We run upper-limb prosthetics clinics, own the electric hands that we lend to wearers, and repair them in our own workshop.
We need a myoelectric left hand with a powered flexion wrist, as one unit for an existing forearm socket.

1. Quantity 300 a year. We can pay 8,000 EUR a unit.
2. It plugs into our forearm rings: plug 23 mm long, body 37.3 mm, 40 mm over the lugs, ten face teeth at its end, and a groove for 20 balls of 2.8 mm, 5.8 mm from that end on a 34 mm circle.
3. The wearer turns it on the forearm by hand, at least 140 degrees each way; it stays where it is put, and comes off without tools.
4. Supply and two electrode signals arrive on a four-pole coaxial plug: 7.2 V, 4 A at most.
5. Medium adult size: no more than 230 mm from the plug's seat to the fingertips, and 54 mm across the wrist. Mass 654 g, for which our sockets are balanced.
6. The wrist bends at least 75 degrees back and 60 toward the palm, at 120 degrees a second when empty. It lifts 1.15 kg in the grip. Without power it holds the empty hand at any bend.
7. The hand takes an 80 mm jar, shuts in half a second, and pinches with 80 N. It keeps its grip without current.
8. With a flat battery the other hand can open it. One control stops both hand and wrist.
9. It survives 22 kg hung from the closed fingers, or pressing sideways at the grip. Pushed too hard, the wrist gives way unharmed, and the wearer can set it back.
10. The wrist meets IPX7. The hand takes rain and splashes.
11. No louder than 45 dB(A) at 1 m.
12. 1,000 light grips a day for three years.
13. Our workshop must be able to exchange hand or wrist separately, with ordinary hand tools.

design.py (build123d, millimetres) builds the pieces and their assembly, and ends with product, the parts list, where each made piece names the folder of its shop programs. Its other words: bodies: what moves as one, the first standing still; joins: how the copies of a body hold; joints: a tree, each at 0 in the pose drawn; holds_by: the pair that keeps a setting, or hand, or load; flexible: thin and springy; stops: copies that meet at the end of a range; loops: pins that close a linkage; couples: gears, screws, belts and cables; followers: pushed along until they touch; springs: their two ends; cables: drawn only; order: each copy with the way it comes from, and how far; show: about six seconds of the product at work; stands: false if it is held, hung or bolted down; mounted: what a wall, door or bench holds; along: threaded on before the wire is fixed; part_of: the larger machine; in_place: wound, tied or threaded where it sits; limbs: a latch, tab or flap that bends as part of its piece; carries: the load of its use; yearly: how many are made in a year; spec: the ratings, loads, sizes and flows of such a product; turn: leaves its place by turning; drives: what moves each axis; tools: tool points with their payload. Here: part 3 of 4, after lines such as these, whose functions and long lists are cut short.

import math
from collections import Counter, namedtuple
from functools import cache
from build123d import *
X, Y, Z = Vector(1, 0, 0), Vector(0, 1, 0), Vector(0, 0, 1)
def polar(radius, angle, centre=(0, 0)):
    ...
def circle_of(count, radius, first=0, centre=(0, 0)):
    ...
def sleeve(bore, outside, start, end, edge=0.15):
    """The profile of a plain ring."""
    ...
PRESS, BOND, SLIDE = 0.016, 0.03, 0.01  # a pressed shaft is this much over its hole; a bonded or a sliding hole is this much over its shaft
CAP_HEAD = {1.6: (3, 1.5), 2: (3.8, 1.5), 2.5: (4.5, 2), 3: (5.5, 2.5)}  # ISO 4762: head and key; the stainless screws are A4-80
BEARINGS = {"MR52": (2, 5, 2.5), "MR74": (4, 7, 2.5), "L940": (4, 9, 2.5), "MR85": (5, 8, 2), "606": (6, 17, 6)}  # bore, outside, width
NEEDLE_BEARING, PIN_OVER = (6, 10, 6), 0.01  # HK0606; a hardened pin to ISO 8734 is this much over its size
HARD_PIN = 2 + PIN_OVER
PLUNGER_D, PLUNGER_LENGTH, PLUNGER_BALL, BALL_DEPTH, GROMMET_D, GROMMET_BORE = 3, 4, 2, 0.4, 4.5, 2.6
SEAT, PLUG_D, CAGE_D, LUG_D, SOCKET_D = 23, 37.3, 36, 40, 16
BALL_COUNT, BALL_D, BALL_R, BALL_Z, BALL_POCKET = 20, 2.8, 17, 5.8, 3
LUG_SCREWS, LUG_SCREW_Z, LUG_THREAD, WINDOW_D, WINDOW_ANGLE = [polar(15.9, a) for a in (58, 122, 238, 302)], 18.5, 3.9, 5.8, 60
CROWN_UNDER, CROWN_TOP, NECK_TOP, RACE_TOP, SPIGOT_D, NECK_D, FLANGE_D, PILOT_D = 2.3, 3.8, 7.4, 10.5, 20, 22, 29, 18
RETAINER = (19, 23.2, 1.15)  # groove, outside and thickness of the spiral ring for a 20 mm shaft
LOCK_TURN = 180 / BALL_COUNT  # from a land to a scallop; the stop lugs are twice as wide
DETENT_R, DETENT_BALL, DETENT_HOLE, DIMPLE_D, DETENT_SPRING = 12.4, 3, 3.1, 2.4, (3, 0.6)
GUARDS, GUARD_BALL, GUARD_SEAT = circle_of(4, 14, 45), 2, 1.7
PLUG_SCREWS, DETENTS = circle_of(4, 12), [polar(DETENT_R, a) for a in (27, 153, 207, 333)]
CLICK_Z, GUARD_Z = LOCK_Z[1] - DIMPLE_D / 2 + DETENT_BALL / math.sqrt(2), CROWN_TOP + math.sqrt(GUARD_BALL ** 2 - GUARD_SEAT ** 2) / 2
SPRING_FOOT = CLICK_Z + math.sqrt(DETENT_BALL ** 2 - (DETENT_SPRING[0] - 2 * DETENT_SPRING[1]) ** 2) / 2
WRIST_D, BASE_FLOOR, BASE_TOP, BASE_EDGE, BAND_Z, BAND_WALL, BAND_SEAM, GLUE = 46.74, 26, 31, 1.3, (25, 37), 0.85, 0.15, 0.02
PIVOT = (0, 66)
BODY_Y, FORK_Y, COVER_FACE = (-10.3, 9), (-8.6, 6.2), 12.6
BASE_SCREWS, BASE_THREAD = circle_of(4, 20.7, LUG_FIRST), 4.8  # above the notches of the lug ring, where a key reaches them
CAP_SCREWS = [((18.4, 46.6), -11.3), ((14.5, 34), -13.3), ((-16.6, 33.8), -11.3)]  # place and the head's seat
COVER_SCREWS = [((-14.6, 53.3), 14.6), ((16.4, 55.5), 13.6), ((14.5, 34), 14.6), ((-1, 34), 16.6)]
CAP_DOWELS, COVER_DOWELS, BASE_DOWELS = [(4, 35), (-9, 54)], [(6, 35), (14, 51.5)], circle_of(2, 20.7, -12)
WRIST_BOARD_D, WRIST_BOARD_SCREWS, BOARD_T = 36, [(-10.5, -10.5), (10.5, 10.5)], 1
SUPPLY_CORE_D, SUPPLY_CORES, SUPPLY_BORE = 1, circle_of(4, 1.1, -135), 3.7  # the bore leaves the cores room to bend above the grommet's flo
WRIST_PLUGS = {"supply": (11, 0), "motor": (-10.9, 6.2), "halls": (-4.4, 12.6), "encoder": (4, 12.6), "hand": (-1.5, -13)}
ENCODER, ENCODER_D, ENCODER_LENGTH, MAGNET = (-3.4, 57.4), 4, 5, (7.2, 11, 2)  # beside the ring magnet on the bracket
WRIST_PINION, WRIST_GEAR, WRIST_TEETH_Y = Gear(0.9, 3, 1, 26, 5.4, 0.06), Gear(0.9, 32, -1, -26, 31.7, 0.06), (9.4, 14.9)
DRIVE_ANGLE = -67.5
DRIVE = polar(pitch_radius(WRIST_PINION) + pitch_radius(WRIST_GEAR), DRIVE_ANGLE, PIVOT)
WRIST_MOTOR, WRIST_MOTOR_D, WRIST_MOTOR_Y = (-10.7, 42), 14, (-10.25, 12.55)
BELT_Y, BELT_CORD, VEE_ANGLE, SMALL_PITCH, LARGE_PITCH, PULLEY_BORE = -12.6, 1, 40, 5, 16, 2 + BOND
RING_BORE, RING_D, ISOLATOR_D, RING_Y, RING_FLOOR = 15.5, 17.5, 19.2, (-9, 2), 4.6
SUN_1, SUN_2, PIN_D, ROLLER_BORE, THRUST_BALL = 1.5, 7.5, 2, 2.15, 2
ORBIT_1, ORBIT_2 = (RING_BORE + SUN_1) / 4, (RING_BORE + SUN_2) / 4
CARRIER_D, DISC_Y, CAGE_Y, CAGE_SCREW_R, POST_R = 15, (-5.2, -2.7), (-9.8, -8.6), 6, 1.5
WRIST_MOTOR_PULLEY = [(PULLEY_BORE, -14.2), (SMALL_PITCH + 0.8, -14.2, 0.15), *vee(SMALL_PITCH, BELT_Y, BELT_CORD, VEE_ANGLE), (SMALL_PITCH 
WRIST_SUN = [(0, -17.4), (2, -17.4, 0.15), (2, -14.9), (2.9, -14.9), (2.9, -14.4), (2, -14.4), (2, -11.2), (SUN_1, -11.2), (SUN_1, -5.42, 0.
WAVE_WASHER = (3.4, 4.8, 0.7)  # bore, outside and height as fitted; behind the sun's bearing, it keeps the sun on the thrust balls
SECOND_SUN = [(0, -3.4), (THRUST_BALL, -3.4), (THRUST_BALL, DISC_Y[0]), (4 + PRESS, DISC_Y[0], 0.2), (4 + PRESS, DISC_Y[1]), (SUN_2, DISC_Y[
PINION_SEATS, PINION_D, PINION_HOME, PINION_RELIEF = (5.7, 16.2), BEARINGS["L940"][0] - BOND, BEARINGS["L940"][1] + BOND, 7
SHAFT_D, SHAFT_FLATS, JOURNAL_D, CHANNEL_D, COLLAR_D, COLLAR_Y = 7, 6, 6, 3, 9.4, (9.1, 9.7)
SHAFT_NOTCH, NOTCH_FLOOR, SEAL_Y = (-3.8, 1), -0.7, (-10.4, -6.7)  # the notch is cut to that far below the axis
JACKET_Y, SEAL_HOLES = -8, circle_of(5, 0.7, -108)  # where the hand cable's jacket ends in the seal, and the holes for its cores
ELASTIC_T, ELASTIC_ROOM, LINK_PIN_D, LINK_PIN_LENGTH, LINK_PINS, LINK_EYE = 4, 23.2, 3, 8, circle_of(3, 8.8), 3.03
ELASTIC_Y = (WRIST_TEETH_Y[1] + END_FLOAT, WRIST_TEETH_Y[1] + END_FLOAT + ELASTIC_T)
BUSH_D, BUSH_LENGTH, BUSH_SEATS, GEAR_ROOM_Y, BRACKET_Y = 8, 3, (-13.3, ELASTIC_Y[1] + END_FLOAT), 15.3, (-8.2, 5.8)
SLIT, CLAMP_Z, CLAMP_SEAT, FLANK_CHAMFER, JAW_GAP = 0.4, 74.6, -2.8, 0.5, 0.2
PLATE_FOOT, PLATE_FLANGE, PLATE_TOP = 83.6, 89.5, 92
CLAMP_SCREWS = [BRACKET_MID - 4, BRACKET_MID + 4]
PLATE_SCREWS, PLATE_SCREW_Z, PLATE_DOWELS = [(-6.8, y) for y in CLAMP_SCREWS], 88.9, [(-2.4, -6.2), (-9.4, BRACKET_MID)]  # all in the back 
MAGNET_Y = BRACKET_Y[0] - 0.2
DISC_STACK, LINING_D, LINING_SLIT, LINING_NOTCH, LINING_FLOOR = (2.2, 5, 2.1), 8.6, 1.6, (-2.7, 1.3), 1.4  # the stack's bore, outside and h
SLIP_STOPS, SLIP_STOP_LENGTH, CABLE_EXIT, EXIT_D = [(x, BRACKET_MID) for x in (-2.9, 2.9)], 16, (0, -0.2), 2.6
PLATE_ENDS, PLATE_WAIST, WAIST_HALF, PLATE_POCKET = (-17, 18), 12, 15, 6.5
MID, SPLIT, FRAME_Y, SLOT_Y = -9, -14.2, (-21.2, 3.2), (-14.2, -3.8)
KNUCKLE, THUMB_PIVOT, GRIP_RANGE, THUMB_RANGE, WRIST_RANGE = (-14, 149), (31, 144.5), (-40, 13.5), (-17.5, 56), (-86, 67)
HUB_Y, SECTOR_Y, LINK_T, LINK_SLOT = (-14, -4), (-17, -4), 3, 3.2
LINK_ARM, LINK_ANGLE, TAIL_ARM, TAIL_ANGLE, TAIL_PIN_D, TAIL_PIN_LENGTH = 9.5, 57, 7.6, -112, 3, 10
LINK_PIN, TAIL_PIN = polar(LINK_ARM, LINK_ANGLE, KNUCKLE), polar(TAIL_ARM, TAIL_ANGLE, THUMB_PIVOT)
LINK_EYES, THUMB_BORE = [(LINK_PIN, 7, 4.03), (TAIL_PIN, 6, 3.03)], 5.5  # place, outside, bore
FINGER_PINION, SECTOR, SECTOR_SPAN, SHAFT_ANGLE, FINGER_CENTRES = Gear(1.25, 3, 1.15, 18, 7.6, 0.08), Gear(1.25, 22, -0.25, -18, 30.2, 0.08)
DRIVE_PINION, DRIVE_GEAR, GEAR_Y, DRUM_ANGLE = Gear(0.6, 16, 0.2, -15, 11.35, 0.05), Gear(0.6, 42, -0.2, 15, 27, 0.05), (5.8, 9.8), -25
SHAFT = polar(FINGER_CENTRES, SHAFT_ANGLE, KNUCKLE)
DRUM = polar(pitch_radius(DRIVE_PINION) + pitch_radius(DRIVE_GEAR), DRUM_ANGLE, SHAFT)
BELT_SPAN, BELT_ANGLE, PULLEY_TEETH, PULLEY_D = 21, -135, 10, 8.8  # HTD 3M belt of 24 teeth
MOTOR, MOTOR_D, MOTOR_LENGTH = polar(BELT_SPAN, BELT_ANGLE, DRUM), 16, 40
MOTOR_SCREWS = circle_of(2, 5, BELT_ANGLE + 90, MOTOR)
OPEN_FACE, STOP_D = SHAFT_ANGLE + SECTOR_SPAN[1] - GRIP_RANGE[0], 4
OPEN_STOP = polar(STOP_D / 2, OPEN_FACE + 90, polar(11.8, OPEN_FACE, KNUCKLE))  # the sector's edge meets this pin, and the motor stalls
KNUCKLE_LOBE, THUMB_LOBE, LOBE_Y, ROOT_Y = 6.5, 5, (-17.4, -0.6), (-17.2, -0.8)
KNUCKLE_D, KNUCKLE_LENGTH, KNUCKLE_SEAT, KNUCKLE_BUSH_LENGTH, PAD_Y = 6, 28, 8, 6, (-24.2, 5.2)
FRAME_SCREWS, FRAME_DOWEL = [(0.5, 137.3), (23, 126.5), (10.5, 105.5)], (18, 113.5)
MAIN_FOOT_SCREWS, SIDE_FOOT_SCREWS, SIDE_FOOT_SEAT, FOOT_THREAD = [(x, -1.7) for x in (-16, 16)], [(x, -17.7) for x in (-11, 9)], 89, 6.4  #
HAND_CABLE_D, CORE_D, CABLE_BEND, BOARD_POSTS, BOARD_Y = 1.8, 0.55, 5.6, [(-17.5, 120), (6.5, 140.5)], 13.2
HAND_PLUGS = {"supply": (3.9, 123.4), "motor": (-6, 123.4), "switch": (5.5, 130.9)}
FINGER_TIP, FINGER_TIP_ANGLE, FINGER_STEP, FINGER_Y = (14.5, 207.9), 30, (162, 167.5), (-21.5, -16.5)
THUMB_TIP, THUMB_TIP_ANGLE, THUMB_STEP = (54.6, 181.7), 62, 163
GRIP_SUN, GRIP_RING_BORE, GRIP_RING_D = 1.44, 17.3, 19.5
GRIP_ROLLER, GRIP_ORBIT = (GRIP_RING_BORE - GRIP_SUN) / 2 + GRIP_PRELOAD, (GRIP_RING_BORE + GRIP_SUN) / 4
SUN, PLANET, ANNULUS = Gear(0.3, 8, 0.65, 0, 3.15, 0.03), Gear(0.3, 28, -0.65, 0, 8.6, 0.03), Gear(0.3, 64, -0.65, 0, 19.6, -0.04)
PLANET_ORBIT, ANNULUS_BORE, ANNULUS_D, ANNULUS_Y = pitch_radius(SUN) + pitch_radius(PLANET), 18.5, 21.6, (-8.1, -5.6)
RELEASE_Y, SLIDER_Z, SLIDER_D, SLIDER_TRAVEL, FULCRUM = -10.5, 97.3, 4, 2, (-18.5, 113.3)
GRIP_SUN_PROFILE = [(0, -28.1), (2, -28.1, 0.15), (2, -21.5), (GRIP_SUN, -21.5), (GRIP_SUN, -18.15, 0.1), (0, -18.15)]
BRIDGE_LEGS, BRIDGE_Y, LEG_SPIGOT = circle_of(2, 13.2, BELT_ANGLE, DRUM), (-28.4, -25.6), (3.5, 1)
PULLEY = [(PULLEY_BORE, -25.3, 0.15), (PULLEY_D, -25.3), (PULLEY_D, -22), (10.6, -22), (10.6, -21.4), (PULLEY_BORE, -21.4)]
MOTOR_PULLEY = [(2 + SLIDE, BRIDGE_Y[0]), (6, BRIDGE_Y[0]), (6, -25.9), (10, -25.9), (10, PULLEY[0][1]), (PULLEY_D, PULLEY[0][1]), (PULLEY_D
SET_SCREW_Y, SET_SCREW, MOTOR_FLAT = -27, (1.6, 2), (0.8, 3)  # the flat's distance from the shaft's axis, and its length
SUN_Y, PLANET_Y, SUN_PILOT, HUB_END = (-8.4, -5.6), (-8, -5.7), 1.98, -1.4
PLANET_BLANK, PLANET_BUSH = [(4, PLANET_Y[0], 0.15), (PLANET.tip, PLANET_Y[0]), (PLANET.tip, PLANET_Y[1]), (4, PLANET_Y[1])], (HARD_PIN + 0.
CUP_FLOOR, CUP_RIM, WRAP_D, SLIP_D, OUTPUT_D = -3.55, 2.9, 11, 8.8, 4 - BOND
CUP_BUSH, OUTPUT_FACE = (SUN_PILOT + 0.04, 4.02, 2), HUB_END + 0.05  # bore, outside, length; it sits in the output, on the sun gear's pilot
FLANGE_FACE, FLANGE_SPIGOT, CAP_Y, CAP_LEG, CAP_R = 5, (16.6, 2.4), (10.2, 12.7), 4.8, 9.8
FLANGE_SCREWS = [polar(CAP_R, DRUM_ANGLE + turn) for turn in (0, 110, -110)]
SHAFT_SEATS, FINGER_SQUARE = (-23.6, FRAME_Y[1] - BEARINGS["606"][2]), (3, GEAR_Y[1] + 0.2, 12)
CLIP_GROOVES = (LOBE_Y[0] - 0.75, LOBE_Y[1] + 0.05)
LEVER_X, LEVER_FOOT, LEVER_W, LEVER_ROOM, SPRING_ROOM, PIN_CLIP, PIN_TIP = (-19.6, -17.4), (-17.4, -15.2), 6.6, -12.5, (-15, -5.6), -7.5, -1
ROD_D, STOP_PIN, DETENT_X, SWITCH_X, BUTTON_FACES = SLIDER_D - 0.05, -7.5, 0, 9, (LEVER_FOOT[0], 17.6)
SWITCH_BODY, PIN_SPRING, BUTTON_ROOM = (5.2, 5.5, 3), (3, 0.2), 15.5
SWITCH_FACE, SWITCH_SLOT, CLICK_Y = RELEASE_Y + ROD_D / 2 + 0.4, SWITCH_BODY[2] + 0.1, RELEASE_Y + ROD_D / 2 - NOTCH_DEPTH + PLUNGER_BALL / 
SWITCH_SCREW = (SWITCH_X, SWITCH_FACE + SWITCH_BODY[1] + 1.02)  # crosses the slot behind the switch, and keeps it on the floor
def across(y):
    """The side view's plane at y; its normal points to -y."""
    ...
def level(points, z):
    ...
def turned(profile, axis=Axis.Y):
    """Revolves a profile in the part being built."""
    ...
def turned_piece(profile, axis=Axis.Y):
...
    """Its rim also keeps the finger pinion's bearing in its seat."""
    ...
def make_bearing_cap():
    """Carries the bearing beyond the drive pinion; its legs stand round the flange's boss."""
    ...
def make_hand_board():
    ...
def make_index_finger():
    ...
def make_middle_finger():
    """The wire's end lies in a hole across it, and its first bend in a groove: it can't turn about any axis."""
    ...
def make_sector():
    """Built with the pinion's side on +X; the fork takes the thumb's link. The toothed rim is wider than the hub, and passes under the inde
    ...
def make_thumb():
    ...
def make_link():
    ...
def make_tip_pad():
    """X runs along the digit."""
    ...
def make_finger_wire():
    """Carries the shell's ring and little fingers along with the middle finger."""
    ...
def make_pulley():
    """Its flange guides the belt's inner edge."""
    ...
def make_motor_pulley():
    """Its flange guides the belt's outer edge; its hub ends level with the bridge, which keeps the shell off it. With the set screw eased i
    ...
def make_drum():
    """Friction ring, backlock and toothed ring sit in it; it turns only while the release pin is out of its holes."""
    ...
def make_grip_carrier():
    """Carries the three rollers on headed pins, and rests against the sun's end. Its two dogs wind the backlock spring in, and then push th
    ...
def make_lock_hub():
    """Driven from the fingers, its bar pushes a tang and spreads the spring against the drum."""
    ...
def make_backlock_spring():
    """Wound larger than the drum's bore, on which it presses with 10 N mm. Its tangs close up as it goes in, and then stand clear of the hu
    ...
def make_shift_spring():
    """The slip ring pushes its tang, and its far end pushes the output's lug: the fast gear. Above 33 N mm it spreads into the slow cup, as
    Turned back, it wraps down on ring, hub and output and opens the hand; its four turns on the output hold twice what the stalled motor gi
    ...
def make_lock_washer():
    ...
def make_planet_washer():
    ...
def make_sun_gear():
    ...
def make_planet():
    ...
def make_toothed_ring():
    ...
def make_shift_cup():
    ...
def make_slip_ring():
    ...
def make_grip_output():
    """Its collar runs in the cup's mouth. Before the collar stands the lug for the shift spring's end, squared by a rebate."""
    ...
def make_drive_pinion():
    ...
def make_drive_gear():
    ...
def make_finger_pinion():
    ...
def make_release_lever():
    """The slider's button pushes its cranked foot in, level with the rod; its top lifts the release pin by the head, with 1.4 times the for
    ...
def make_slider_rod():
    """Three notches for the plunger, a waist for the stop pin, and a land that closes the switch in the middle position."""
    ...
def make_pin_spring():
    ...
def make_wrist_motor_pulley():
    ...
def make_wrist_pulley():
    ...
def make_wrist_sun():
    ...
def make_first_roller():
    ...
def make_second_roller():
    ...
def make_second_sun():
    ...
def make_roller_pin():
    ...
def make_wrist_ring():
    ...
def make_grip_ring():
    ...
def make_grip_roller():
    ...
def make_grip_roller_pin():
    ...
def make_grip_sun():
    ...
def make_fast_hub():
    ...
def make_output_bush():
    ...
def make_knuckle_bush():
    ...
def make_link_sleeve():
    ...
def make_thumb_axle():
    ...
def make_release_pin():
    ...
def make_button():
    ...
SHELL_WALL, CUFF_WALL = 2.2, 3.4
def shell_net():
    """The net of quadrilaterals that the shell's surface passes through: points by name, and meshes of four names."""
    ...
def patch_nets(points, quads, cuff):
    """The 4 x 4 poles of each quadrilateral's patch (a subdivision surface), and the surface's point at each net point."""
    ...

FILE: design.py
def faired(wanted, quads, cuff, passes):
    """Patches drawn toward the wanted points; few passes keep the surface fair."""
    points = dict(wanted)
    for _ in range(passes):
        knot = patch_nets(points, quads, cuff)[1]
        points = {v: p + wanted[v] - knot[v] for v, p in points.items()}
    return patch_nets(points, quads, cuff)


@cache
def shell_bodies():
    """The hand's outer form and the room inside it, each as faces and the poles of its rim."""
    wanted, quads, cuff = shell_net()
    outer, knot, edge = faired(wanted, quads, cuff, 4)
    normal = {}
    for v, a, _, b in (q[k:] + q[:k] for q in quads for k in range(4)):
        normal[v] = normal.get(v, Vector()) + (edge[v, a] - knot[v]).cross(edge[v, b] - knot[v]).normalized()
    inside = {v: p - (Vector(normal[v].X, normal[v].Y, 0).normalized() * CUFF_WALL if v in cuff else normal[v].normalized() * SHELL_WALL) for v, p in knot.items()}
    return [([Face.make_bezier_surface(net) for net in nets], [[k[a], e[a, b], e[b, a], k[b]] for a, b in zip(cuff, [*cuff[1:], cuff[0]])])
            for nets, k, e in ((outer, knot, edge), faired(inside, quads, cuff, 10))]


def make_shell():
    """The soft inner shell: one moulding that bends at the knuckles and at the thumb's root."""
    (outer, outer_rim), (inner, inner_rim) = shell_bodies()
    with BuildPart() as shell:
        rim = [Face.make_bezier_surface([a, b]) for a, b in zip(outer_rim, inner_rim)]
        add(Solid(Shell([*outer, *inner, *rim])).fix(), clean=False)
    return shell.part


# ---------------------------------------------------------------- bought parts, each along its own Z, but the wrist belt in its place
def key_socket(top, across_flats, depth):
    extrude(Plane.XY.offset(top) * Face(Wire.make_polygon(circle_of(6, across_flats / math.sqrt(3)))), depth, -Z, mode=Mode.SUBTRACT)


@cache
def make_screw(d, length):
    head, key = CAP_HEAD[d]
    with BuildPart() as screw:
        turned([(0, -length), (d, -length, 0.12 * d), (d, 0), (head, 0), (head, d, 0.1 * d), (0, d)], Axis.Z)
        key_socket(d, key, 0.55 * d)
    return screw.part


@cache
def make_flat_screw(d, length):
    with BuildPart() as screw:
        turned([(0, -length), (d, -length, 0.1 * d), (d, -0.62 * d), (2.24 * d, 0), (0, 0)], Axis.Z)
        key_socket(0, 0.66 * d, 0.44 * d)
    return screw.part


@cache
def make_set_screw(d, length):
    with BuildPart() as screw:
        turned([(0, -length), (d, -length, 0.12 * d), (d, 0), (0, 0)], Axis.Z)
        key_socket(0, 0.45 * d, 0.58 * d)
    return screw.part


@cache
def make_dowel(d, length):
    return turned_piece([(0, 0), (d, 0, 0.1 * d), (d, length, 0.1 * d), (0, length)], Axis.Z)


@cache
def make_ring(bore, outside, length):
    return turned_piece([(bore, 0), (outside, 0), (outside, length), (bore, length)], Axis.Z)


@cache
def make_bearing_ring(name, outer):
    bore, outside, width = BEARINGS[name]
    split = bore + 0.32 * (outside - bore)
    return turned_piece(sleeve(split + 0.3, outside, 0, width, 0.2) if outer else [(bore, 0, 0.15), (split, 0), (split, width), (bore, width, 0.15)], Axis.Z)


@cache
def make_ball(d):
    with BuildPart() as ball:
        Sphere(d / 2)
    return ball.part


@cache
def make_o_ring(bore, cord):
    with BuildPart() as ring:
        Torus((bore + cord) / 2, cord / 2)
    return ring.part


@cache
def make_clip(groove, outside, thickness, mouth):
    with BuildPart() as clip:
        with BuildSketch():
            Circle(outside / 2)
            Circle(groove / 2, mode=Mode.SUBTRACT)
            Polygon((0, -mouth / 2), (groove / 2, -mouth / 2), (outside, -mouth), (outside, mouth), (groove / 2, mouth / 2), (0, mouth / 2), align=None, mode=Mode.SUBTRACT)
        extrude(amount=thickness)
    return clip.part


@cache
def make_grommet(length):
    """Pushed in up to its flange."""
    return turned_piece([(GROMMET_BORE, -length), (GROMMET_D + 0.2, -length, 0.3), (GROMMET_D + 0.2, 0), (GROMMET_D + 0.9, 0), (GROMMET_D + 0.9, 0.8, 0.2), (GROMMET_BORE, 0.8)], Axis.Z)


def make_long_grommet():
    """Its floor has a hole for each supply core, drawn as stretched."""
    with BuildPart() as grommet:
        turned([(0, -0.7), (SUPPLY_BORE, -0.7), (SUPPLY_BORE, -3.2), (GROMMET_D + 0.2, -3.2, 0.3), (GROMMET_D + 0.2, 0), (GROMMET_D + 0.9, 0), (GROMMET_D + 0.9, 0.8, 0.2), (0, 0.8)], Axis.Z)
        holes(level(SUPPLY_CORES, -0.7), Z, (SUPPLY_CORE_D, 1.5))
    return grommet.part


def make_cable_seal():
    """Its floor has a hole for each of the hand's cores, drawn as stretched; the end of their jacket sits behind it."""
    floor, length = JACKET_Y - SEAL_Y[0], SEAL_Y[1] - SEAL_Y[0]
    with BuildPart() as seal:
        turned([(0, 0), (CHANNEL_D + 0.2, 0), (CHANNEL_D + 0.2, length), (HAND_CABLE_D, length), (HAND_CABLE_D, floor), (0, floor)], Axis.Z)
        holes(level(SEAL_HOLES, 0), Z, (CORE_D, floor))
    return seal.part


def make_encoder():
    return make_dowel(ENCODER_D - 0.05, ENCODER_LENGTH)


def make_socket():
    """Takes the forearm's four-pole coaxial plug."""
    return turned_piece([(0, 16), (7, 16), (7, 0, 0.6), (SOCKET_D - 0.1, 0, 0.3), (SOCKET_D - 0.1, 19, 0.3), (0, 19)], Axis.Z)


def make_plunger():
    return turned_piece([(0, 1.95), (PLUNGER_BALL + 0.04, 1.95), (PLUNGER_BALL + 0.04, 0), (PLUNGER_D - 0.2, 0), (PLUNGER_D - 0.2, 0.6), (PLUNGER_D + PRESS, 0.8),
                         (PLUNGER_D + PRESS, PLUNGER_LENGTH, 0.15), (0, PLUNGER_LENGTH)], Axis.Z)


def motor_case(d, length, screws=()):
    with BuildPart() as case:
        turned([(2.04, 0), (d, 0, 0.2), (d, length, 0.2), (0, length), (0, length - 2), (d / 2 + 0.4, length - 2), (d / 2 + 0.4, 3.5), (2.04, 3.5)], Axis.Z)
        if screws:
            holes(level(screws, 0), Z, (1.6, 2.8))
    return case.part


def motor_rotor(d, length, shaft):
    return turned_piece([(0, -shaft), (2, -shaft, 0.2), (2, 3.55), (d / 2, 3.55), (d / 2, length - 2.05), (0, length - 2.05)], Axis.Z)


def make_wrist_stator():
    return motor_case(WRIST_MOTOR_D, WRIST_MOTOR_Y[1] - WRIST_MOTOR_Y[0])


def make_wrist_rotor():
    return motor_rotor(WRIST_MOTOR_D, WRIST_MOTOR_Y[1] - WRIST_MOTOR_Y[0], WRIST_MOTOR_Y[0] - WRIST_MOTOR_PULLEY[0][1])


def make_grip_stator():
    return motor_case(MOTOR_D, MOTOR_LENGTH, circle_of(2, 5))


def make_grip_rotor():
    shaft, (flat, length) = SPLIT - MOTOR_PULLEY[0][1], MOTOR_FLAT
    with BuildPart() as rotor:
        add(motor_rotor(MOTOR_D, MOTOR_LENGTH, shaft))
        with Locations((flat, 0, -shaft)):
            Box(1, 2, length, align=(Align.MIN, Align.CENTER, Align.MIN), mode=Mode.SUBTRACT)
    return rotor.part


def make_wrist_belt():
    span = math.dist(WRIST_MOTOR, DRIVE)
    heading = math.degrees(math.atan2(DRIVE[1] - WRIST_MOTOR[1], DRIVE[0] - WRIST_MOTOR[0]))
    wrap = 90 + math.degrees(math.asin((LARGE_PITCH - SMALL_PITCH) / 2 / span))
    large = Edge.make_three_point_arc(*(polar(LARGE_PITCH / 2, heading + a, DRIVE) for a in (-wrap, 0, wrap)))
    small = Edge.make_three_point_arc(*(polar(SMALL_PITCH / 2, heading + a, WRIST_MOTOR) for a in (wrap, 180, -wrap)))
    with BuildPart() as belt:
        wire_along(across(BELT_Y) * Wire([large, Edge.make_line(large @ 1, small @ 0), small, Edge.make_line(small @ 1, large @ 0)]), BELT_CORD - 0.02)
    return belt.part


def make_grip_belt():
    """From the drum's pulley along +X to the motor's."""
    root, step = PULLEY_D / 2, 360 // PULLEY_TEETH
    places = [(centre, a) for centre, first in (((0, 0), 90), ((BELT_SPAN, 0), -90)) for a in range(first, first + 181, step)]
    places += [((x, 0), a) for x in range(3, BELT_SPAN, 3) for a in (90, -90)]
    with BuildPart() as belt:
        with BuildSketch():
            add(strip((0, 0), (BELT_SPAN, 0), PULLEY_D + 2.2))
            add(strip((0, 0), (BELT_SPAN, 0), PULLEY_D), mode=Mode.SUBTRACT)
            add([strip(polar(root - 0.25, a, centre), polar(root + 0.1, a, centre), 1.6) for centre, a in places])
        extrude(amount=3)
    return belt.part


def make_switch():
    """Its button is drawn pressed, on the slider's land."""
    with BuildPart() as switch:
        Box(SWITCH_BODY[0], SWITCH_BODY[2], SWITCH_BODY[1], align=(Align.CENTER, Align.CENTER, Align.MIN))
        Cylinder(0.5, 0.4, align=(Align.CENTER, Align.CENTER, Align.MAX))
    return switch.part


# ---------------------------------------------------------------- placing
def at(place, angle=0):
    """For pieces built along Y: at a place in the side view, turned counter-clockwise."""
    return Location((place[0], 0, place[1]), (0, -angle, 0))


def facing(place, y, way=Y, angle=0):
    """For pieces built along Z: their Z along way, their X at that angle in the side view."""
    x, z = polar(1, angle)
    return Location(Plane((place[0], y, place[1]), (x, 0, z), way))


def pointing(point, way):
    return Location(Plane(point, z_dir=way))


def meshing(gear, toward):
    """The angle at which a gear turns a gap that way."""
    return toward + 180 / gear.teeth


def planet_angle(where):
    """The sun has a tooth on +X."""
    return meshing(PLANET, where + 180) + where * SUN.teeth / PLANET.teeth


# ---------------------------------------------------------------- assembly
SEATS = {"MR52": [(DRIVE, WRIST_SUN[0][1]), (DRUM, GRIP_SUN_PROFILE[0][1])], "L940": [(DRIVE, y) for y in PINION_SEATS],
         "MR74": [(DRUM, -10.9), (DRUM, CAP_Y[0])], "MR85": [(DRUM, FRAME_Y[1])], "606": [(SHAFT, SHAFT_SEATS[1])]}
FIRST_ROLLERS, SECOND_ROLLERS = circle_of(3, ORBIT_1, 0, DRIVE), circle_of(6, ORBIT_2, 0, DRIVE)
GRIP_ROLLERS, PLANETS = circle_of(3, GRIP_ORBIT, 0, DRUM), circle_of(3, PLANET_ORBIT, 0, DRUM)
FINGER_MIDS = (sum(FINGER_Y) / 2, 2 * MID - sum(FINGER_Y) / 2)
TIPS = [*((FINGER_TIP, y, FINGER_TIP_ANGLE) for y in FINGER_MIDS), (THUMB_TIP, MID, THUMB_TIP_ANGLE)]
BOARD_Z, SLACK_Z = BASE_FLOOR + 0.3, BASE_TOP - 0.9

if __name__ == "__main__":
    first_roller, second_roller, roller_pin, grip_roller, planet = make_first_roller(), make_second_roller(), make_roller_pin(), make_grip_roller(), make_planet()
    knuckle_bush, pad, button, detent_spring, output_bush, grip_roller_pin = make_knuckle_bush(), make_tip_pad(), make_button(), make_detent_spring(), make_output_bush(), make_grip_roller_pin()
    assembly = Compound(children=[
        Location() * make_crown(),  # Crown-1
        Location() * make_ball_cage(),  # Ball cage-1
        *[Pos(*p, BALL_Z) * make_ball(BALL_D) for p in circle_of(BALL_COUNT, BALL_R, LOCK_TURN)],  # Coupling ball
        Location() * make_lock_ring(),  # Lock ring-1
        *[Pos(*p, GUARD_Z) * make_ball(GUARD_BALL) for p in GUARDS],  # Guard ball
        Location() * make_race(),  # Race-1
        Pos(0, 0, CROWN_UNDER - RETAINER[2]) * make_ring(*RETAINER),  # Retaining ring-1
        *[Pos(*p, CLICK_Z) * make_ball(DETENT_BALL) for p in DETENTS],  # Detent ball
        *[Pos(*p, SPRING_FOOT) * detent_spring for p in DETENTS],  # Detent spring
        Location() * make_lug_ring(),  # Lug ring-1
        Location() * make_coupling_body(),  # Coupling body-1
        *[Pos(*p, LUG_SCREW_Z) * make_screw(3, 8) for p in LUG_SCREWS],  # Screw M3x8
        Pos(0, 0, 0.8) * make_socket(),  # Coaxial socket-1
        Location() * make_base(),  # Base-1
        pointing((0, 0, SEAT), -Z) * make_long_grommet(),  # Long grommet-1
        *[Pos(*p, BASE_FLOOR) * make_flat_screw(3, 18) for p in PLUG_SCREWS],  # Flat screw M3x18

        *[Pos(*p, BASE_FLOOR) * make_ring(2.2, 5, BOARD_Z - BASE_FLOOR) for p in WRIST_BOARD_SCREWS],  # Board washer
        Pos(0, 0, BOARD_Z) * make_wrist_board(),  # Wrist board-1
        *[Pos(*p, BOARD_Z + BOARD_T) * make_screw(2, 4) for p in WRIST_BOARD_SCREWS],  # Screw M2x4
        *[pointing((*p, SEAT + 2.2), -Z) * make_screw(2, 10) for p in BASE_SCREWS],  # Screw M2x10
        Location() * make_band(),  # Band-1
        Location() * make_centre_body(),  # Centre body-1
        Location() * make_belt_cap(),  # Belt cap-1
        Location() * make_gear_plate(),  # Gear plate-1
        Location() * make_gear_cover(),  # Gear cover-1
        *[facing(p, seat, -Y) * make_screw(1.6, 6) for p, seat in CAP_SCREWS[::2]],  # Screw M1.6x6
        *[facing(p, seat, way) * make_screw(1.6, 8) for (p, seat), way in ((CAP_SCREWS[1], -Y), (COVER_SCREWS[1], Y))],  # Screw M1.6x8
        *[facing(p, seat) * make_screw(1.6, 10) for p, seat in COVER_SCREWS[::2]],  # Screw M1.6x10
        facing(*COVER_SCREWS[3]) * make_screw(1.6, 12),  # Screw M1.6x12-1
        *[facing(p, BODY_Y[0] - 2.5) * make_dowel(2, 6) for p in CAP_DOWELS],  # Dowel 2x6
        *[facing(p, BODY_Y[1] - 3.1) * make_dowel(2, 10) for p in COVER_DOWELS],  # Dowel 2x10
        facing(WRIST_MOTOR, BODY_Y[0] + 1.65) * make_ring(WRIST_MOTOR_D, WRIST_MOTOR_D + 0.44, 16),  # Thermal sleeve-1
        facing(WRIST_MOTOR, WRIST_MOTOR_Y[0]) * make_wrist_stator(),  # Wrist stator-1
        facing(WRIST_MOTOR, WRIST_MOTOR_Y[0]) * make_wrist_rotor(),  # Wrist rotor-1
        *[facing(WRIST_MOTOR, y) * make_o_ring(WRIST_MOTOR_D, 1) for y in (BODY_Y[0] + 0.75, BODY_Y[1] - 0.75)],  # Motor O-ring
        at(WRIST_MOTOR) * make_wrist_motor_pulley(),  # Wrist motor pulley-1
        Location() * make_wrist_belt(),  # Wrist belt-1
        at(DRIVE) * make_wrist_pulley(),  # Wrist pulley-1
        at(DRIVE) * make_wrist_sun(),  # Wrist sun-1
        facing(DRIVE, WRIST_SUN[0][1], -Y) * make_ring(*WAVE_WASHER),  # Wave washer-1
        at(DRIVE) * make_isolator(),  # Isolator-1
        at(DRIVE) * make_wrist_ring(),  # Wrist ring-1
        at(DRIVE) * make_roller_cage(),  # Roller cage-1
        *[facing(p, CAGE_Y[0] + 0.6, -Y) * make_screw(1.6, 6) for p in circle_of(3, CAGE_SCREW_R, 60, DRIVE)],  # Screw M1.6x6
        *[at(p) * first_roller for p in FIRST_ROLLERS],  # First roller
        *[facing(p, CAGE_Y[0] + 0.2) * make_dowel(2, 6) for p in FIRST_ROLLERS],  # Dowel 2x6
        at(DRIVE) * make_carrier_disc(),  # Carrier disc-1
        at(DRIVE) * make_second_sun(),  # Second sun-1
        *[facing(DRIVE, y) * make_ball(THRUST_BALL) for y in (SECOND_SUN[0][1] - THRUST_BALL / 2, SECOND_SUN[-1][1] + THRUST_BALL / 2)],  # Thrust ball
        *[at(p) * second_roller for p in SECOND_ROLLERS],  # Second roller
        *[at(p) * roller_pin for p in SECOND_ROLLERS],  # Roller pin
        at(DRIVE) * make_output_carrier(),  # Output carrier-1
        at(DRIVE, meshing(WRIST_PINION, DRIVE_ANGLE + 180)) * make_wrist_pinion(),  # Wrist pinion-1
        at(PIVOT) * make_wrist_gear(),  # Wrist gear-1
        *[at(PIVOT) * facing(p, ELASTIC_Y[1] - LINK_PIN_LENGTH) * make_dowel(LINK_PIN_D + PIN_OVER, LINK_PIN_LENGTH) for p in LINK_PINS],  # Link pin
        at(PIVOT) * make_elastic_element(),  # Elastic element-1
        at(PIVOT) * make_output_shaft(),  # Output shaft-1
        *[Pos(PIVOT[0], y, PIVOT[1]) * output_bush for y in BUSH_SEATS],  # Output bush
        facing(PIVOT, SEAL_Y[0]) * make_cable_seal(),  # Cable seal-1
        *[facing(PIVOT, y) * make_o_ring(SHAFT_D, 1) for y in (BODY_Y[0] + 0.65, BODY_Y[1] - 0.65)],  # Shaft seal
        facing(PIVOT, MAGNET_Y) * make_ring(*MAGNET),  # Magnet-1
        facing(ENCODER, BODY_Y[0]) * make_encoder(),  # Encoder-1
        Location() * make_bracket(),  # Bracket-1
        at(PIVOT) * make_clamp_bush(),  # Clamp bush-1
        *[Pos(*p, PLATE_FOOT - SLIP_STOP_LENGTH) * make_dowel(HARD_PIN, SLIP_STOP_LENGTH) for p in SLIP_STOPS],  # Slip stop
        *[pointing((CLAMP_SEAT, y, CLAMP_Z), -X) * make_ring(*DISC_STACK) for y in CLAMP_SCREWS],  # Disc springs
        *[pointing((CLAMP_SEAT - DISC_STACK[2], y, CLAMP_Z), -X) * make_screw(2, 10) for y in CLAMP_SCREWS],  # Screw M2x10
        Location() * make_hand_plate(),  # Hand plate-1
        *[Pos(*p, PLATE_SCREW_Z) * make_screw(3, 10) for p in PLATE_SCREWS],  # Screw M3x10
        *[Pos(*p, z - 3) * make_dowel(2, 6) for places, z in ((BASE_DOWELS, BASE_TOP), (PLATE_DOWELS, PLATE_FOOT)) for p in places],  # Locating pin
        Pos(*CABLE_EXIT, PLATE_TOP - PLATE_POCKET) * make_grommet(1.8),  # Grommet-1
        Location() * make_main_frame(),  # Main frame-1
        Location() * make_side_frame(),  # Side frame-1
        *[pointing((*p, PLATE_FLANGE), -Z) * make_flat_screw(3, 8) for p in MAIN_FOOT_SCREWS],  # Flat screw M3x8
        *[pointing((*p, SIDE_FOOT_SEAT), -Z) * make_screw(2.5, 8) for p in SIDE_FOOT_SCREWS],  # Screw M2.5x8
        *[facing(p, FRAME_Y[0] + 2.8, -Y) * make_screw(2.5, 10) for p in FRAME_SCREWS],  # Screw M2.5x10
        *[facing(p, y) * make_dowel(2, 8) for p, y in ((FRAME_DOWEL, SPLIT - 4.2), ((STOP_PIN, SLIDER_Z - 2.4), SPLIT))],  # Dowel 2x8
        facing(MOTOR, SPLIT, Y, BELT_ANGLE + 90) * make_grip_stator(),  # Grip stator-1
        facing(MOTOR, SPLIT, Y, BELT_ANGLE + 90) * make_grip_rotor(),  # Grip rotor-1
        *[facing(p, FRAME_Y[0] + 3, -Y) * make_screw(1.6, 6) for p in MOTOR_SCREWS],  # Screw M1.6x6
        at(MOTOR, BELT_ANGLE + 90) * make_motor_pulley(),  # Motor pulley-1
        at(MOTOR, BELT_ANGLE + 90) * pointing((MOTOR_FLAT[0] + SET_SCREW[1], SET_SCREW_Y, 0), X) * make_set_screw(*SET_SCREW),  # Set screw M1.6x2-1
        at(DRUM, BELT_ANGLE + 90) * make_pulley(),  # Pulley-1
        facing(DRUM, PULLEY[0][1] + 0.2, Y, BELT_ANGLE) * make_grip_belt(),  # Grip belt-1
        Location() * make_bridge(),  # Bridge-1
        *[facing(p, BRIDGE_Y[0], -Y) * make_flat_screw(2, 12) for p in BRIDGE_LEGS],  # Flat screw M2x12
        at(DRUM) * make_grip_sun(),  # Grip sun-1
        *[at(p) * grip_roller for p in GRIP_ROLLERS],  # Grip roller
        *[at(p) * grip_roller_pin for p in GRIP_ROLLERS],  # Grip roller pin
        at(DRUM) * make_grip_carrier(),  # Grip carrier-1
        at(DRUM) * make_grip_ring(),  # Grip ring-1
        at(DRUM) * make_lock_washer(),  # Lock washer-1
        at(DRUM) * make_backlock_spring(),  # Backlock spring-1
        at(DRUM) * make_lock_hub(),  # Lock hub-1
        at(DRUM) * make_drum(),  # Drum-1
        at(DRUM) * make_planet_washer(),  # Planet washer-1
        at(DRUM, meshing(ANNULUS, 0)) * make_toothed_ring(),  # Toothed ring-1
        at(DRUM) * make_sun_gear(),  # Sun gear-1
        *[at(p, planet_angle(120 * k)) * planet for k, p in enumerate(PLANETS)],  # Planet
        *[facing(p, PLANET_Y[1], -Y) * make_ring(*PLANET_BUSH) for p in PLANETS],  # Planet bush
        *[facing(p, CUP_FLOOR - 4.05) * make_dowel(HARD_PIN, 4) for p in PLANETS],  # Planet pin
        at(DRUM) * make_shift_cup(),  # Shift cup-1
        facing(DRUM, OUTPUT_FACE) * make_ring(*CUP_BUSH),  # Cup bush-1
        at(DRUM) * make_fast_hub(),  # Fast hub-1
        at(DRUM) * make_slip_ring(),  # Slip ring-1
        at(DRUM) * make_shift_spring(),  # Shift spring-1
        at(DRUM) * make_grip_output(),  # Grip output-1
        at(DRUM) * make_bearing_flange(),  # Bearing flange-1
        at(DRUM) * make_bearing_cap(),  # Bearing cap-1
        *[facing((DRUM[0] + x, DRUM[1] + z), CAP_Y[1]) * make_flat_screw(2, 14) for x, z in FLANGE_SCREWS],  # Flat screw M2x14
        at(DRUM, meshing(DRIVE_PINION, DRUM_ANGLE + 180)) * make_drive_pinion(),  # Drive pinion-1
        at(SHAFT, DRUM_ANGLE) * make_drive_gear(),  # Drive gear-1
        at(SHAFT, meshing(FINGER_PINION, SHAFT_ANGLE + 180)) * make_finger_pinion(),  # Finger pinion-1
        at(KNUCKLE, SHAFT_ANGLE) * make_sector(),  # Sector-1
        facing(OPEN_STOP, FRAME_Y[1] - 10.1) * make_dowel(STOP_D, 10),  # Stop pin-1
        facing(KNUCKLE, MID - KNUCKLE_LENGTH / 2) * make_dowel(KNUCKLE_D + PIN_OVER, KNUCKLE_LENGTH),  # Knuckle pin-1
        *[Pos(KNUCKLE[0], y, KNUCKLE[1]) * knuckle_bush for y in (ROOT_Y[0] - KNUCKLE_BUSH_LENGTH, ROOT_Y[1])],  # Knuckle bush
        Location() * make_index_finger(),  # Index finger-1
        Location() * make_middle_finger(),  # Middle finger-1
        at(LINK_PIN) * make_link_sleeve(),  # Link sleeve-1
        *[facing(LINK_PIN, y, way) * make_screw(2.5, 6) for y, way in ((ROOT_Y[0] + 0.1, -Y), (ROOT_Y[1] - 0.1, Y))],  # Screw M2.5x6
        Location() * make_link(),  # Link-1
        Location() * make_thumb(),  # Thumb-1
        facing(THUMB_PIVOT, HUB_Y[0]) * make_ring(4.02, THUMB_BORE, HUB_Y[1] - HUB_Y[0]),  # Thumb bush-1
        facing(TAIL_PIN, HUB_Y[0]) * make_dowel(TAIL_PIN_D + PIN_OVER, TAIL_PIN_LENGTH),  # Tail pin-1
        at(THUMB_PIVOT) * make_thumb_axle(),  # Thumb axle-1
        *[facing(THUMB_PIVOT, y + 0.05, Y, 90) * make_clip(3.2, 7, 0.6, 2.7) for y in CLIP_GROOVES],  # Thumb clip
        *[Pos(0, y, 0) * at(p, angle) * pad for p, y, angle in TIPS],  # Tip pad
        *[facing(p, y - 4) * make_dowel(2, 8) for p, y, _ in TIPS],  # Pad pin
        Location() * make_finger_wire(),  # Finger wire-1
        Pos(0, RELEASE_Y, SLIDER_Z) * make_slider_rod(),  # Slider rod-1
        facing((DETENT_X, SLIDER_Z), CLICK_Y - BALL_DEPTH) * make_plunger(),  # Plunger-1
        Pos(DETENT_X, CLICK_Y, SLIDER_Z) * make_ball(PLUNGER_BALL),  # Plunger ball-1
        *[Location((x, RELEASE_Y, SLIDER_Z), (0, turn, 0)) * button for x, turn in zip(BUTTON_FACES, (180, 0))],  # Button
        Location() * make_release_lever(),  # Release lever-1
        facing(FULCRUM, SPLIT + 0.2) * make_dowel(HARD_PIN, 16),  # Fulcrum pin-1
        Pos(0, RELEASE_Y, DRUM[1]) * make_release_pin(),  # Release pin-1
        Location(Plane((PIN_CLIP + 0.05, RELEASE_Y, DRUM[1]), Y, X)) * make_clip(1.5, 4, 0.4, 1.28),  # Pin clip-1
        pointing((SPRING_ROOM[0], RELEASE_Y, DRUM[1]), X) * make_pin_spring(),  # Pin spring-1
        facing((SWITCH_X, SLIDER_Z), SWITCH_FACE) * make_switch(),  # Switch-1
        pointing((*SWITCH_SCREW, SLIDER_Z + SWITCH_SLOT / 2 - 6), -Z) * make_set_screw(2, 6),  # Set screw M2x6-1
        *[facing(p, FRAME_Y[1]) * make_ring(2.2, 4, BOARD_Y - FRAME_Y[1]) for p in BOARD_POSTS],  # Spacer
        facing((0, 0), BOARD_Y) * make_hand_board(),  # Hand board-1
        *[facing(p, BOARD_Y + BOARD_T) * make_screw(2, 14) for p in BOARD_POSTS],  # Screw M2x14
        *[facing(p, y) * make_bearing_ring("MR52", True) for p, y in SEATS["MR52"]],  # Bearing MR52 outer
        *[facing(p, y) * make_bearing_ring("MR52", False) for p, y in SEATS["MR52"]],  # Bearing MR52 inner
        *[facing(p, y) * make_bearing_ring("L940", True) for p, y in SEATS["L940"]],  # Bearing L940 outer
        *[facing(p, y) * make_bearing_ring("L940", False) for p, y in SEATS["L940"]],  # Bearing L940 inner
        *[facing(p, y) * make_bearing_ring("MR74", True) for p, y in SEATS["MR74"]],  # Bearing MR74 outer
        *[facing(p, y) * make_bearing_ring("MR74", False) for p, y in SEATS["MR74"]],  # Bearing MR74 inner
        *[facing(p, y) * make_bearing_ring("MR85", True) for p, y in SEATS["MR85"]],  # Bearing MR85 outer
        *[facing(p, y) * make_bearing_ring("MR85", False) for p, y in SEATS["MR85"]],  # Bearing MR85 inner
        facing(SHAFT, SHAFT_SEATS[0]) * make_ring(NEEDLE_BEARING[0] + 0.03, NEEDLE_BEARING[1] + 2 * PRESS, NEEDLE_BEARING[2]),  # Needle bearing-1
        *[facing(p, y) * make_bearing_ring("606", True) for p, y in SEATS["606"]],  # Bearing 606 outer
        *[facing(p, y) * make_bearing_ring("606", False) for p, y in SEATS["606"]],  # Bearing 606 inner
        Location() * make_shell(),  # Shell-1
    ])


# ---------------------------------------------------------------- the product
def copies(name, *numbers):
    return [f"{name}-{k}" for k in numbers]


def made(material, finish, *names, **words):
    return {name: {"folder": name.lower().replace(" ", "_"), "material": material, "finish": finish, **words} for name in names}


def hinge(name, parent, place, y, **words):
    return {"name": name, "type": "hinge", "on": parent, "moves": name, "at": [place[0], y, place[1]], "axis": [0, 1, 0], **words}


def couple(follows, drive, ratio, follower, driver, **words):
    return {"follows": follows, "drive": drive, "between": [follower, driver], **({"ratio": ratio} if ratio else {}), **words}


def put(way, travel, *names, **words):
    return {"put": list(names), "from": list(way), "travel": travel, **words}


def group(name, first, *steps):
    return {"group": name, "steps": [{"put": [first]}, *steps]}


def bearing(name, k):
    return f"Bearing {name} outer-{k}", f"Bearing {name} inner-{k}"


def wrist_plug(name, dx=0, dy=0):
    x, y = WRIST_PLUGS[name]
    return x + dx, y + dy, BOARD_Z + BOARD_T + 0.5


def slack(centre, radius, *angles):
    """A loop of cable over the wrist board's parts."""
    return [(*polar(radius, angle, centre), SLACK_Z) for angle in angles]


def bend(centre, radius, *angles, x=0):
    """Points round a bend across x; its centre is (y, z)."""
    return [(x, *polar(radius, angle, centre)) for angle in angles]


def cores(count, radius, *points):
    """The ways of loose cores that lie round one way, without twist."""
    points, side, rings = [Vector(p) for p in points], Z, []
    for before, point, after in zip([points[0], *points], points, [*points[1:], points[-1]]):
        way = (after - before).normalized()
        side = (side - way * side.dot(way)).normalized()
        rings.append([point + side * u + way.cross(side) * v for u, v in circle_of(count, radius)])
    return zip(*rings)


def to_wrist_motor(x):
    """Up the way in the gear cover."""
    return [(x + 0.2, 12.4, SLACK_Z), (x, 14.2, 32), (x, 14.8, 38), (x - 0.8, 14.2, 41.5), (x - 1.6, WRIST_MOTOR_Y[1], 43)]


def hand_plug(name):
    x, z = HAND_PLUGS[name]
    return x, BOARD_Y + BOARD_T + 0.5, z


def cable(d, finish, *runs):
    """Runs of (body, points): each point leads toward the next."""
    points = [(body, Vector(p)) for body, *places in runs for p in places]
    ways = [(points[min(k + 1, len(points) - 1)][1] - points[max(k - 1, 0)][1]).normalized() for k in range(len(points))]
    return {"d": d, "finish": finish, "through": [[body, list(p), list(way)] for (body, p), way in zip(points, ways)]}


AL, HARD_AL, STAINLESS, CASE_STEEL, RING_STEEL, TOUGH_STEEL = "aluminium 6061-T6", "aluminium 7075-T6", "stainless steel 303", "case-hardening steel 16MnCr5", "bearing steel 100Cr6", "alloy steel 42CrMo4"
HARD_STAINLESS, SPRING_STAINLESS, SPRING_STEEL, BRONZE = "stainless steel 420", "stainless spring steel 301", "spring steel", "phosphor bronze"
SLATE, BLACK, CLEAR = "#30313e anodised aluminium", "#17171a anodised aluminium", "#b8bbbf anodised aluminium"
STAGE_1, STAGE_2, GRIP_STAGE, PLANETARY = 1 + RING_BORE / SUN_1, 1 + RING_BORE / SUN_2, 1 + GRIP_RING_BORE / GRIP_SUN, 1 + ANNULUS.teeth / SUN.teeth
WRIST_MOTOR_NAME = "slotted brushless DC motor 14 x 23, 7.2 V 8 W, 1.85 mNm/A, 1.6 ohm, 37000 rpm, detent torque 1 mNm, with Hall sensors and thermistor"
GRIP_MOTOR_NAME = "coreless DC motor 16 x 40, 7.2 V 8 W, 10 mNm, 9000 rpm, shaft 2 with a flat"
BEARING_HOMES = {"MR52": [("Belt cap-1", "Wrist sun-1"), ("Bridge-1", "Grip sun-1")], "L940": [("Centre body-1", "Wrist pinion-1"), ("Gear cover-1", "Wrist pinion-1")],
                 "MR74": [("Drum-1", "Lock hub-1"), ("Bearing cap-1", "Grip output-1")], "MR85": [("Bearing flange-1", "Grip output-1")], "606": [("Main frame-1", "Finger pinion-1")]}
PRESSED_RINGS, SLIDING_RINGS = [*copies("Bearing MR52 inner", 1, 2), *bearing("606", 1)], ["Bearing MR52 outer-1", "Bearing L940 outer-2"]  # the others are bonded
WHEELS = [("first roller", ["First roller"], "first carrier", FIRST_ROLLERS, -7), ("second roller", ["Second roller"], "wrist pinion", SECOND_ROLLERS, 0),
          ("grip roller", ["Grip roller"], "backlock", GRIP_ROLLERS, -19.7), ("planet", ["Planet", "Planet bush"], "shift cup", PLANETS, -6.8)]
DOWN_DRIVE, DOWN_SHAFT, ALONG_SET_SCREW = ([polar(1, a)[0], 0, polar(1, a)[1]] for a in (DRIVE_ANGLE, SHAFT_ANGLE, BELT_ANGLE + 90))
ALONG_FINGER, ALONG_THUMB, ALONG_LINK = ([polar(1, a)[0], 0, polar(1, a)[1]] for a in (FINGER_TIP_ANGLE, THUMB_TIP_ANGLE, -30))

product = {
    "name": "Myoelectric hand with powered flexion wrist",
    "yearly": 300,
    "part_of": "myoelectric arm prosthesis",
    "stands": False,
    "mounted": ["Crown-1", "Ball cage-1"],
    "pieces": {
        **made(AL, SLATE, "Base", "Centre body", "Belt cap", "Gear plate", "Gear cover", "Hand plate"),
        **made(AL, BLACK, "Coupling body", "Lug ring", "Ball cage", "Button"),
        **made(AL, "aluminium", "Bridge", "Bearing flange", "Bearing cap", "Wrist motor pulley", "Wrist pulley", "Pulley", "Motor pulley"),
        **made(HARD_STAINLESS, "#8d8e8b stainless steel", "Bracket"),
        **made(HARD_AL, CLEAR, "Main frame", "Side frame", "Index finger", "Middle finger", "Thumb"),
        **made(HARD_AL, "aluminium", "Roller cage"),
        **made(STAINLESS, "stainless steel", "Slider rod", "Release lever"),
        **made(HARD_STAINLESS, "stainless steel", "Crown", "Lock ring", "Race", "Output shaft", "Thumb axle", "Release pin"),
        **made(SPRING_STAINLESS, "stainless steel", "Finger wire"),
        **made(RING_STEEL, "steel", "Wrist ring", "Wrist sun", "Second sun", "First roller", "Second roller", "Roller pin", "Grip ring", "Grip sun", "Grip roller", "Grip roller pin"),
        **made(CASE_STEEL, "steel", "Wrist pinion", "Wrist gear", "Finger pinion", "Sector", "Drive pinion", "Drive gear", "Sun gear", "Planet"),
        **made(TOUGH_STEEL, "steel", "Link", "Carrier disc", "Output carrier", "Drum", "Grip carrier", "Lock hub", "Toothed ring", "Shift cup", "Grip output"),
        **made(TOUGH_STEEL, "steel", "Slip ring", flexible=True),
        **made(SPRING_STEEL, "steel", "Elastic element", "Shift spring", "Pin spring", "Detent spring", "Lock washer", "Planet washer"),
        **made(SPRING_STEEL, "steel", "Backlock spring", flexible=True),
        **made(BRONZE, "bronze", "Link sleeve", "Fast hub", "Output bush", "Clamp bush", "Knuckle bush"),
        **made("rubber EPDM", "black rubber", "Band"),
        **made("rubber NBR", "black rubber", "Isolator"),
        **made("silicone", "#b9b4aa plastic", "Tip pad"),
        **made("silicone", "#dcab6e plastic", "Shell"),
        **made("FR4", "green plastic", "Wrist board", "Hand board"),
        **{f"Screw {size}": {"bought": f"ISO4762 {size}", "finish": "stainless steel"} for size in ("M1.6x8", "M1.6x10", "M1.6x12", "M2x4", "M2x10", "M2x14", "M2.5x6", "M2.5x8", "M2.5x10", "M3x8", "M3x10")},
        "Screw M1.6x6": {"bought": "ISO4762 M1.6x6", "finish": "blackened steel"},
        **{f"Flat screw {size}": {"bought": f"ISO10642 {size}", "finish": "stainless steel"} for size in ("M2x12", "M2x14", "M3x8", "M3x18")},

        **{f"Set screw {size}": {"bought": f"ISO4026 {size}", "finish": "stainless steel"} for size in ("M1.6x2", "M2x6")},
        **{f"Dowel {size}": {"bought": f"ISO2338 {size}"} for size in ("2x6", "2x8", "2x10")},
        **{name: {"bought": f"ISO2338 {size}"} for name, size in (("Pad pin", "2x8"), ("Locating pin", "2x6"), ("Stop pin", "4x10"))},
        **{name: {"bought": f"hardened dowel pin ISO 8734, {d} x {length}", "material": RING_STEEL, "finish": "steel"}
           for name, d, length in (("Planet pin", 2, 4), ("Fulcrum pin", 2, 16), ("Slip stop", 2, SLIP_STOP_LENGTH), ("Link pin", LINK_PIN_D, LINK_PIN_LENGTH), ("Knuckle pin", KNUCKLE_D, KNUCKLE_LENGTH),
                                   ("Tail pin", TAIL_PIN_D, TAIL_PIN_LENGTH))},
        **{f"Bearing {name} {ring}": {"bought": "ball bearing {} {} x {} x {}".format(name, *size), "material": RING_STEEL, "finish": "steel"} for name, size in BEARINGS.items() for ring in ("outer", "inner")},
        "Disc springs": {"bought": "stack of five disc springs 5 x 2.2 x 0.4 in series, 2.5 high when free, 250 N at 2.1", "material": SPRING_STAINLESS, "finish": "stainless steel"},
        "Wave washer": {"bought": "wave washer 3.4 x 4.8 for a 5 mm bearing, 1.1 high when free, 3 N at 0.7", "material": SPRING_STAINLESS, "finish": "stainless steel", "grams": 0.01},
        "Needle bearing": {"bought": "drawn-cup needle bearing HK0606, 6 x 10 x 6", "material": RING_STEEL, "finish": "steel", "grams": 1.5},
        "Retaining ring": {"bought": "spiral retaining ring for a 20 mm shaft", "material": SPRING_STAINLESS, "finish": "stainless steel", "flexible": True},
        "Guard ball": {"bought": f"BALL {GUARD_BALL}", "finish": "stainless steel"},
        "Coupling ball": {"bought": f"BALL {BALL_D}", "finish": "stainless steel"},
        "Thrust ball": {"bought": f"BALL {THRUST_BALL}"},
        "Detent ball": {"bought": f"BALL {DETENT_BALL}", "finish": "stainless steel"},
        "Thumb clip": {"bought": "DIN6799 3.2"},
        "Pin clip": {"bought": "DIN6799 1.5"},
        **{name: {"bought": "spring ball plunger 3 x 4, press-fit, 4 N", "material": STAINLESS, "finish": "stainless steel"} for name in ("Plunger", "Plunger ball")},
        "Coaxial socket": {"bought": "four-pole coaxial wrist socket 16 x 19, 7.2 V 4 A", "material": "PA6", "finish": "black plastic", "grams": 5},
        "Board washer": {"bought": "nylon washer 2.2 x 5 x 0.3", "material": "PA6", "finish": "white plastic"},
        "Spacer": {"bought": "nylon spacer 2.2 x 4 x 10", "material": "PA6", "finish": "white plastic"},
        "Thumb bush": {"bought": "sintered bronze bush 4 x 5.5 x 10", "material": "sintered bronze", "finish": "bronze"},
        **{name: {"bought": "sintered bronze bush 2 x 4 x 2", "material": "sintered bronze", "finish": "bronze"} for name in ("Cup bush", "Planet bush")},
        "Grommet": {"bought": "cable grommet for a 4.5 mm hole in a 2 mm wall", "material": "silicone", "finish": "black rubber"},
        "Long grommet": {"bought": "cable grommet for a 4.5 mm hole in a 3 mm wall, moulded to order, with four 0.8 mm holes in its floor", "material": "silicone", "finish": "black rubber"},
        "Cable seal": {"bought": "wire seal for a 3 mm bore, moulded to order, with five 0.4 mm holes and a socket for a 1.8 mm jacket", "material": "silicone", "finish": "black rubber"},
        "Wrist stator": {"bought": WRIST_MOTOR_NAME, "finish": "stainless steel", "grams": 15},
        "Wrist rotor": {"bought": WRIST_MOTOR_NAME, "finish": "steel", "grams": 5},
        "Grip stator": {"bought": GRIP_MOTOR_NAME, "finish": "stainless steel", "grams": 33,
                        "threads": [{"male": False, "d": 1.6, "pitch": 0.35, "from": [x, 0, 0], "to": [x, 0, 2.8]} for x in (-5, 5)]},
        "Grip rotor": {"bought": GRIP_MOTOR_NAME, "finish": "steel", "grams": 8},
        "Motor O-ring": {"bought": f"ORING {WRIST_MOTOR_D}x1"},
        "Thermal sleeve": {"bought": "heat-conducting silicone sleeve, wall 0.25, 16 long, 2 W/mK, bore 13.7 before it is stretched on", "material": "silicone", "finish": "grey rubber"},
        "Shaft seal": {"bought": f"ORING {SHAFT_D}x1"},
        "Wrist belt": {"bought": "polyurethane O-ring drive belt, cord 1 mm, 63 long before it is stretched on", "material": "TPU", "finish": "black rubber"},
        "Grip belt": {"bought": "timing belt HTD 72-3M, 3 wide", "material": "rubber CR", "finish": "black rubber"},
        "Magnet": {"bought": "neodymium ring magnet 11 x 7.2 x 2, magnetised across", "material": "steel C45", "finish": "nickel", "grams": 0.8},
        "Encoder": {"bought": "magnetic side-shaft angle sensor 4 x 5, potted, 3.3 V, analogue output", "material": "PA6", "finish": "black plastic", "grams": 0.2},
        "Switch": {"bought": "subminiature snap switch 12 V 2 A", "material": "PA6", "finish": "black plastic", "grams": 0.3},
    },
    "bodies": {
        "socket": ["Crown-1", "Ball cage-1", *copies("Coupling ball", *range(1, BALL_COUNT + 1))],
        "lock ring": ["Lock ring-1", *copies("Guard ball", 1, 2, 3, 4)],
        "coupling": ["Race-1", "Retaining ring-1", "Long grommet-1", "Lug ring-1", "Coupling body-1", "Coaxial socket-1", "Base-1", "Wrist board-1", "Band-1", "Centre body-1", "Belt cap-1", "Gear plate-1", "Gear cover-1",
                     "Wrist stator-1", "Thermal sleeve-1", "Wrist belt-1", "Isolator-1", "Wrist ring-1", "Encoder-1", "Screw M1.6x12-1", "Bearing MR52 outer-1", "Wave washer-1",
                     *(c for name in ("Locating pin", "Board washer", "Screw M2x4", "Screw M1.6x6", "Screw M1.6x8", "Screw M1.6x10", "Dowel 2x6", "Dowel 2x10", "Motor O-ring", "Shaft seal", "Bearing L940 outer", "Output bush") for c in copies(name, 1, 2)),
                     *(c for name in ("Screw M3x8", "Flat screw M3x18", "Screw M2x10", "Detent spring") for c in copies(name, 1, 2, 3, 4))],
        "wrist rotor": ["Wrist rotor-1", "Wrist motor pulley-1"],
        "wrist sun": ["Wrist sun-1", "Wrist pulley-1", "Bearing MR52 inner-1"],
        "first carrier": ["Carrier disc-1", "Roller cage-1", "Second sun-1", *copies("Thrust ball", 1, 2), *copies("Screw M1.6x6", 3, 4, 5), *copies("Dowel 2x6", 3, 4, 5)],
        "wrist pinion": ["Wrist pinion-1", "Output carrier-1", *copies("Roller pin", *range(1, 7)), *copies("Bearing L940 inner", 1, 2)],
        "wrist": ["Output shaft-1", "Cable seal-1", "Wrist gear-1", "Elastic element-1", "Magnet-1", "Bracket-1", "Clamp bush-1", "Hand plate-1", "Main frame-1", "Side frame-1", "Grip stator-1", "Grip belt-1",
                  "Bridge-1", "Drum-1", "Grip ring-1", "Lock washer-1", "Planet washer-1", "Toothed ring-1", "Bearing flange-1", "Bearing cap-1", "Thumb axle-1", "Fulcrum pin-1", "Pin spring-1", "Plunger-1", "Switch-1",
                  "Stop pin-1", "Set screw M2x6-1", "Grommet-1", "Needle bearing-1", "Bearing MR85 outer-1", "Bearing 606 outer-1",
                  "Hand board-1", "Shell-1", "Bearing MR52 outer-2", *copies("Screw M2x10", 5, 6), *copies("Locating pin", 3, 4), *copies("Screw M1.6x6", 6, 7),
                  *(c for name in ("Disc springs", "Slip stop", "Flat screw M3x8", "Screw M2.5x8", "Screw M3x10", "Dowel 2x8", "Flat screw M2x12", "Knuckle bush", "Thumb clip", "Spacer", "Screw M2x14", "Bearing MR74 outer")
                    for c in copies(name, 1, 2)),
                  *(c for name in ("Link pin", "Screw M2.5x10", "Flat screw M2x14") for c in copies(name, 1, 2, 3))],
        "grip rotor": ["Grip rotor-1", "Motor pulley-1", "Set screw M1.6x2-1"],
        "grip sun": ["Grip sun-1", "Pulley-1", "Bearing MR52 inner-2"],
        # Carrier, spring and hub have a few degrees of play, which locks and frees the spring; here they turn as one
        "backlock": ["Grip carrier-1", "Backlock spring-1", "Lock hub-1", "Sun gear-1", "Fast hub-1", "Bearing MR74 inner-1", *copies("Grip roller pin", 1, 2, 3)],
        # The slow gear; in the fast gear ring, spring and output turn with the fast hub instead
        "shift cup": ["Shift cup-1", "Cup bush-1", "Slip ring-1", "Shift spring-1", "Grip output-1", "Drive pinion-1", "Bearing MR85 inner-1", "Bearing MR74 inner-2", *copies("Planet pin", 1, 2, 3)],
        "finger pinion": ["Finger pinion-1", "Drive gear-1", "Bearing 606 inner-1"],
        "grip": ["Sector-1", "Knuckle pin-1", "Index finger-1", "Middle finger-1", "Link sleeve-1", "Finger wire-1", *(c for name in ("Screw M2.5x6", "Tip pad", "Pad pin") for c in copies(name, 1, 2))],
        "link": ["Link-1"],
        "thumb": ["Thumb-1", "Thumb bush-1", "Tail pin-1", "Tip pad-3", "Pad pin-3"],
        "slider": ["Slider rod-1", *copies("Button", 1, 2)],
        "lever": ["Release lever-1"],
        "release pin": ["Release pin-1", "Pin clip-1"],
        "slider click": ["Plunger ball-1"],
        **{f"click {k}": [f"Detent ball-{k}"] for k in (1, 2, 3, 4)},
        **{f"{body} {k}": [f"{piece}-{k}" for piece in pieces] for body, pieces, _, places, _ in WHEELS for k in range(1, len(places) + 1)},
    },
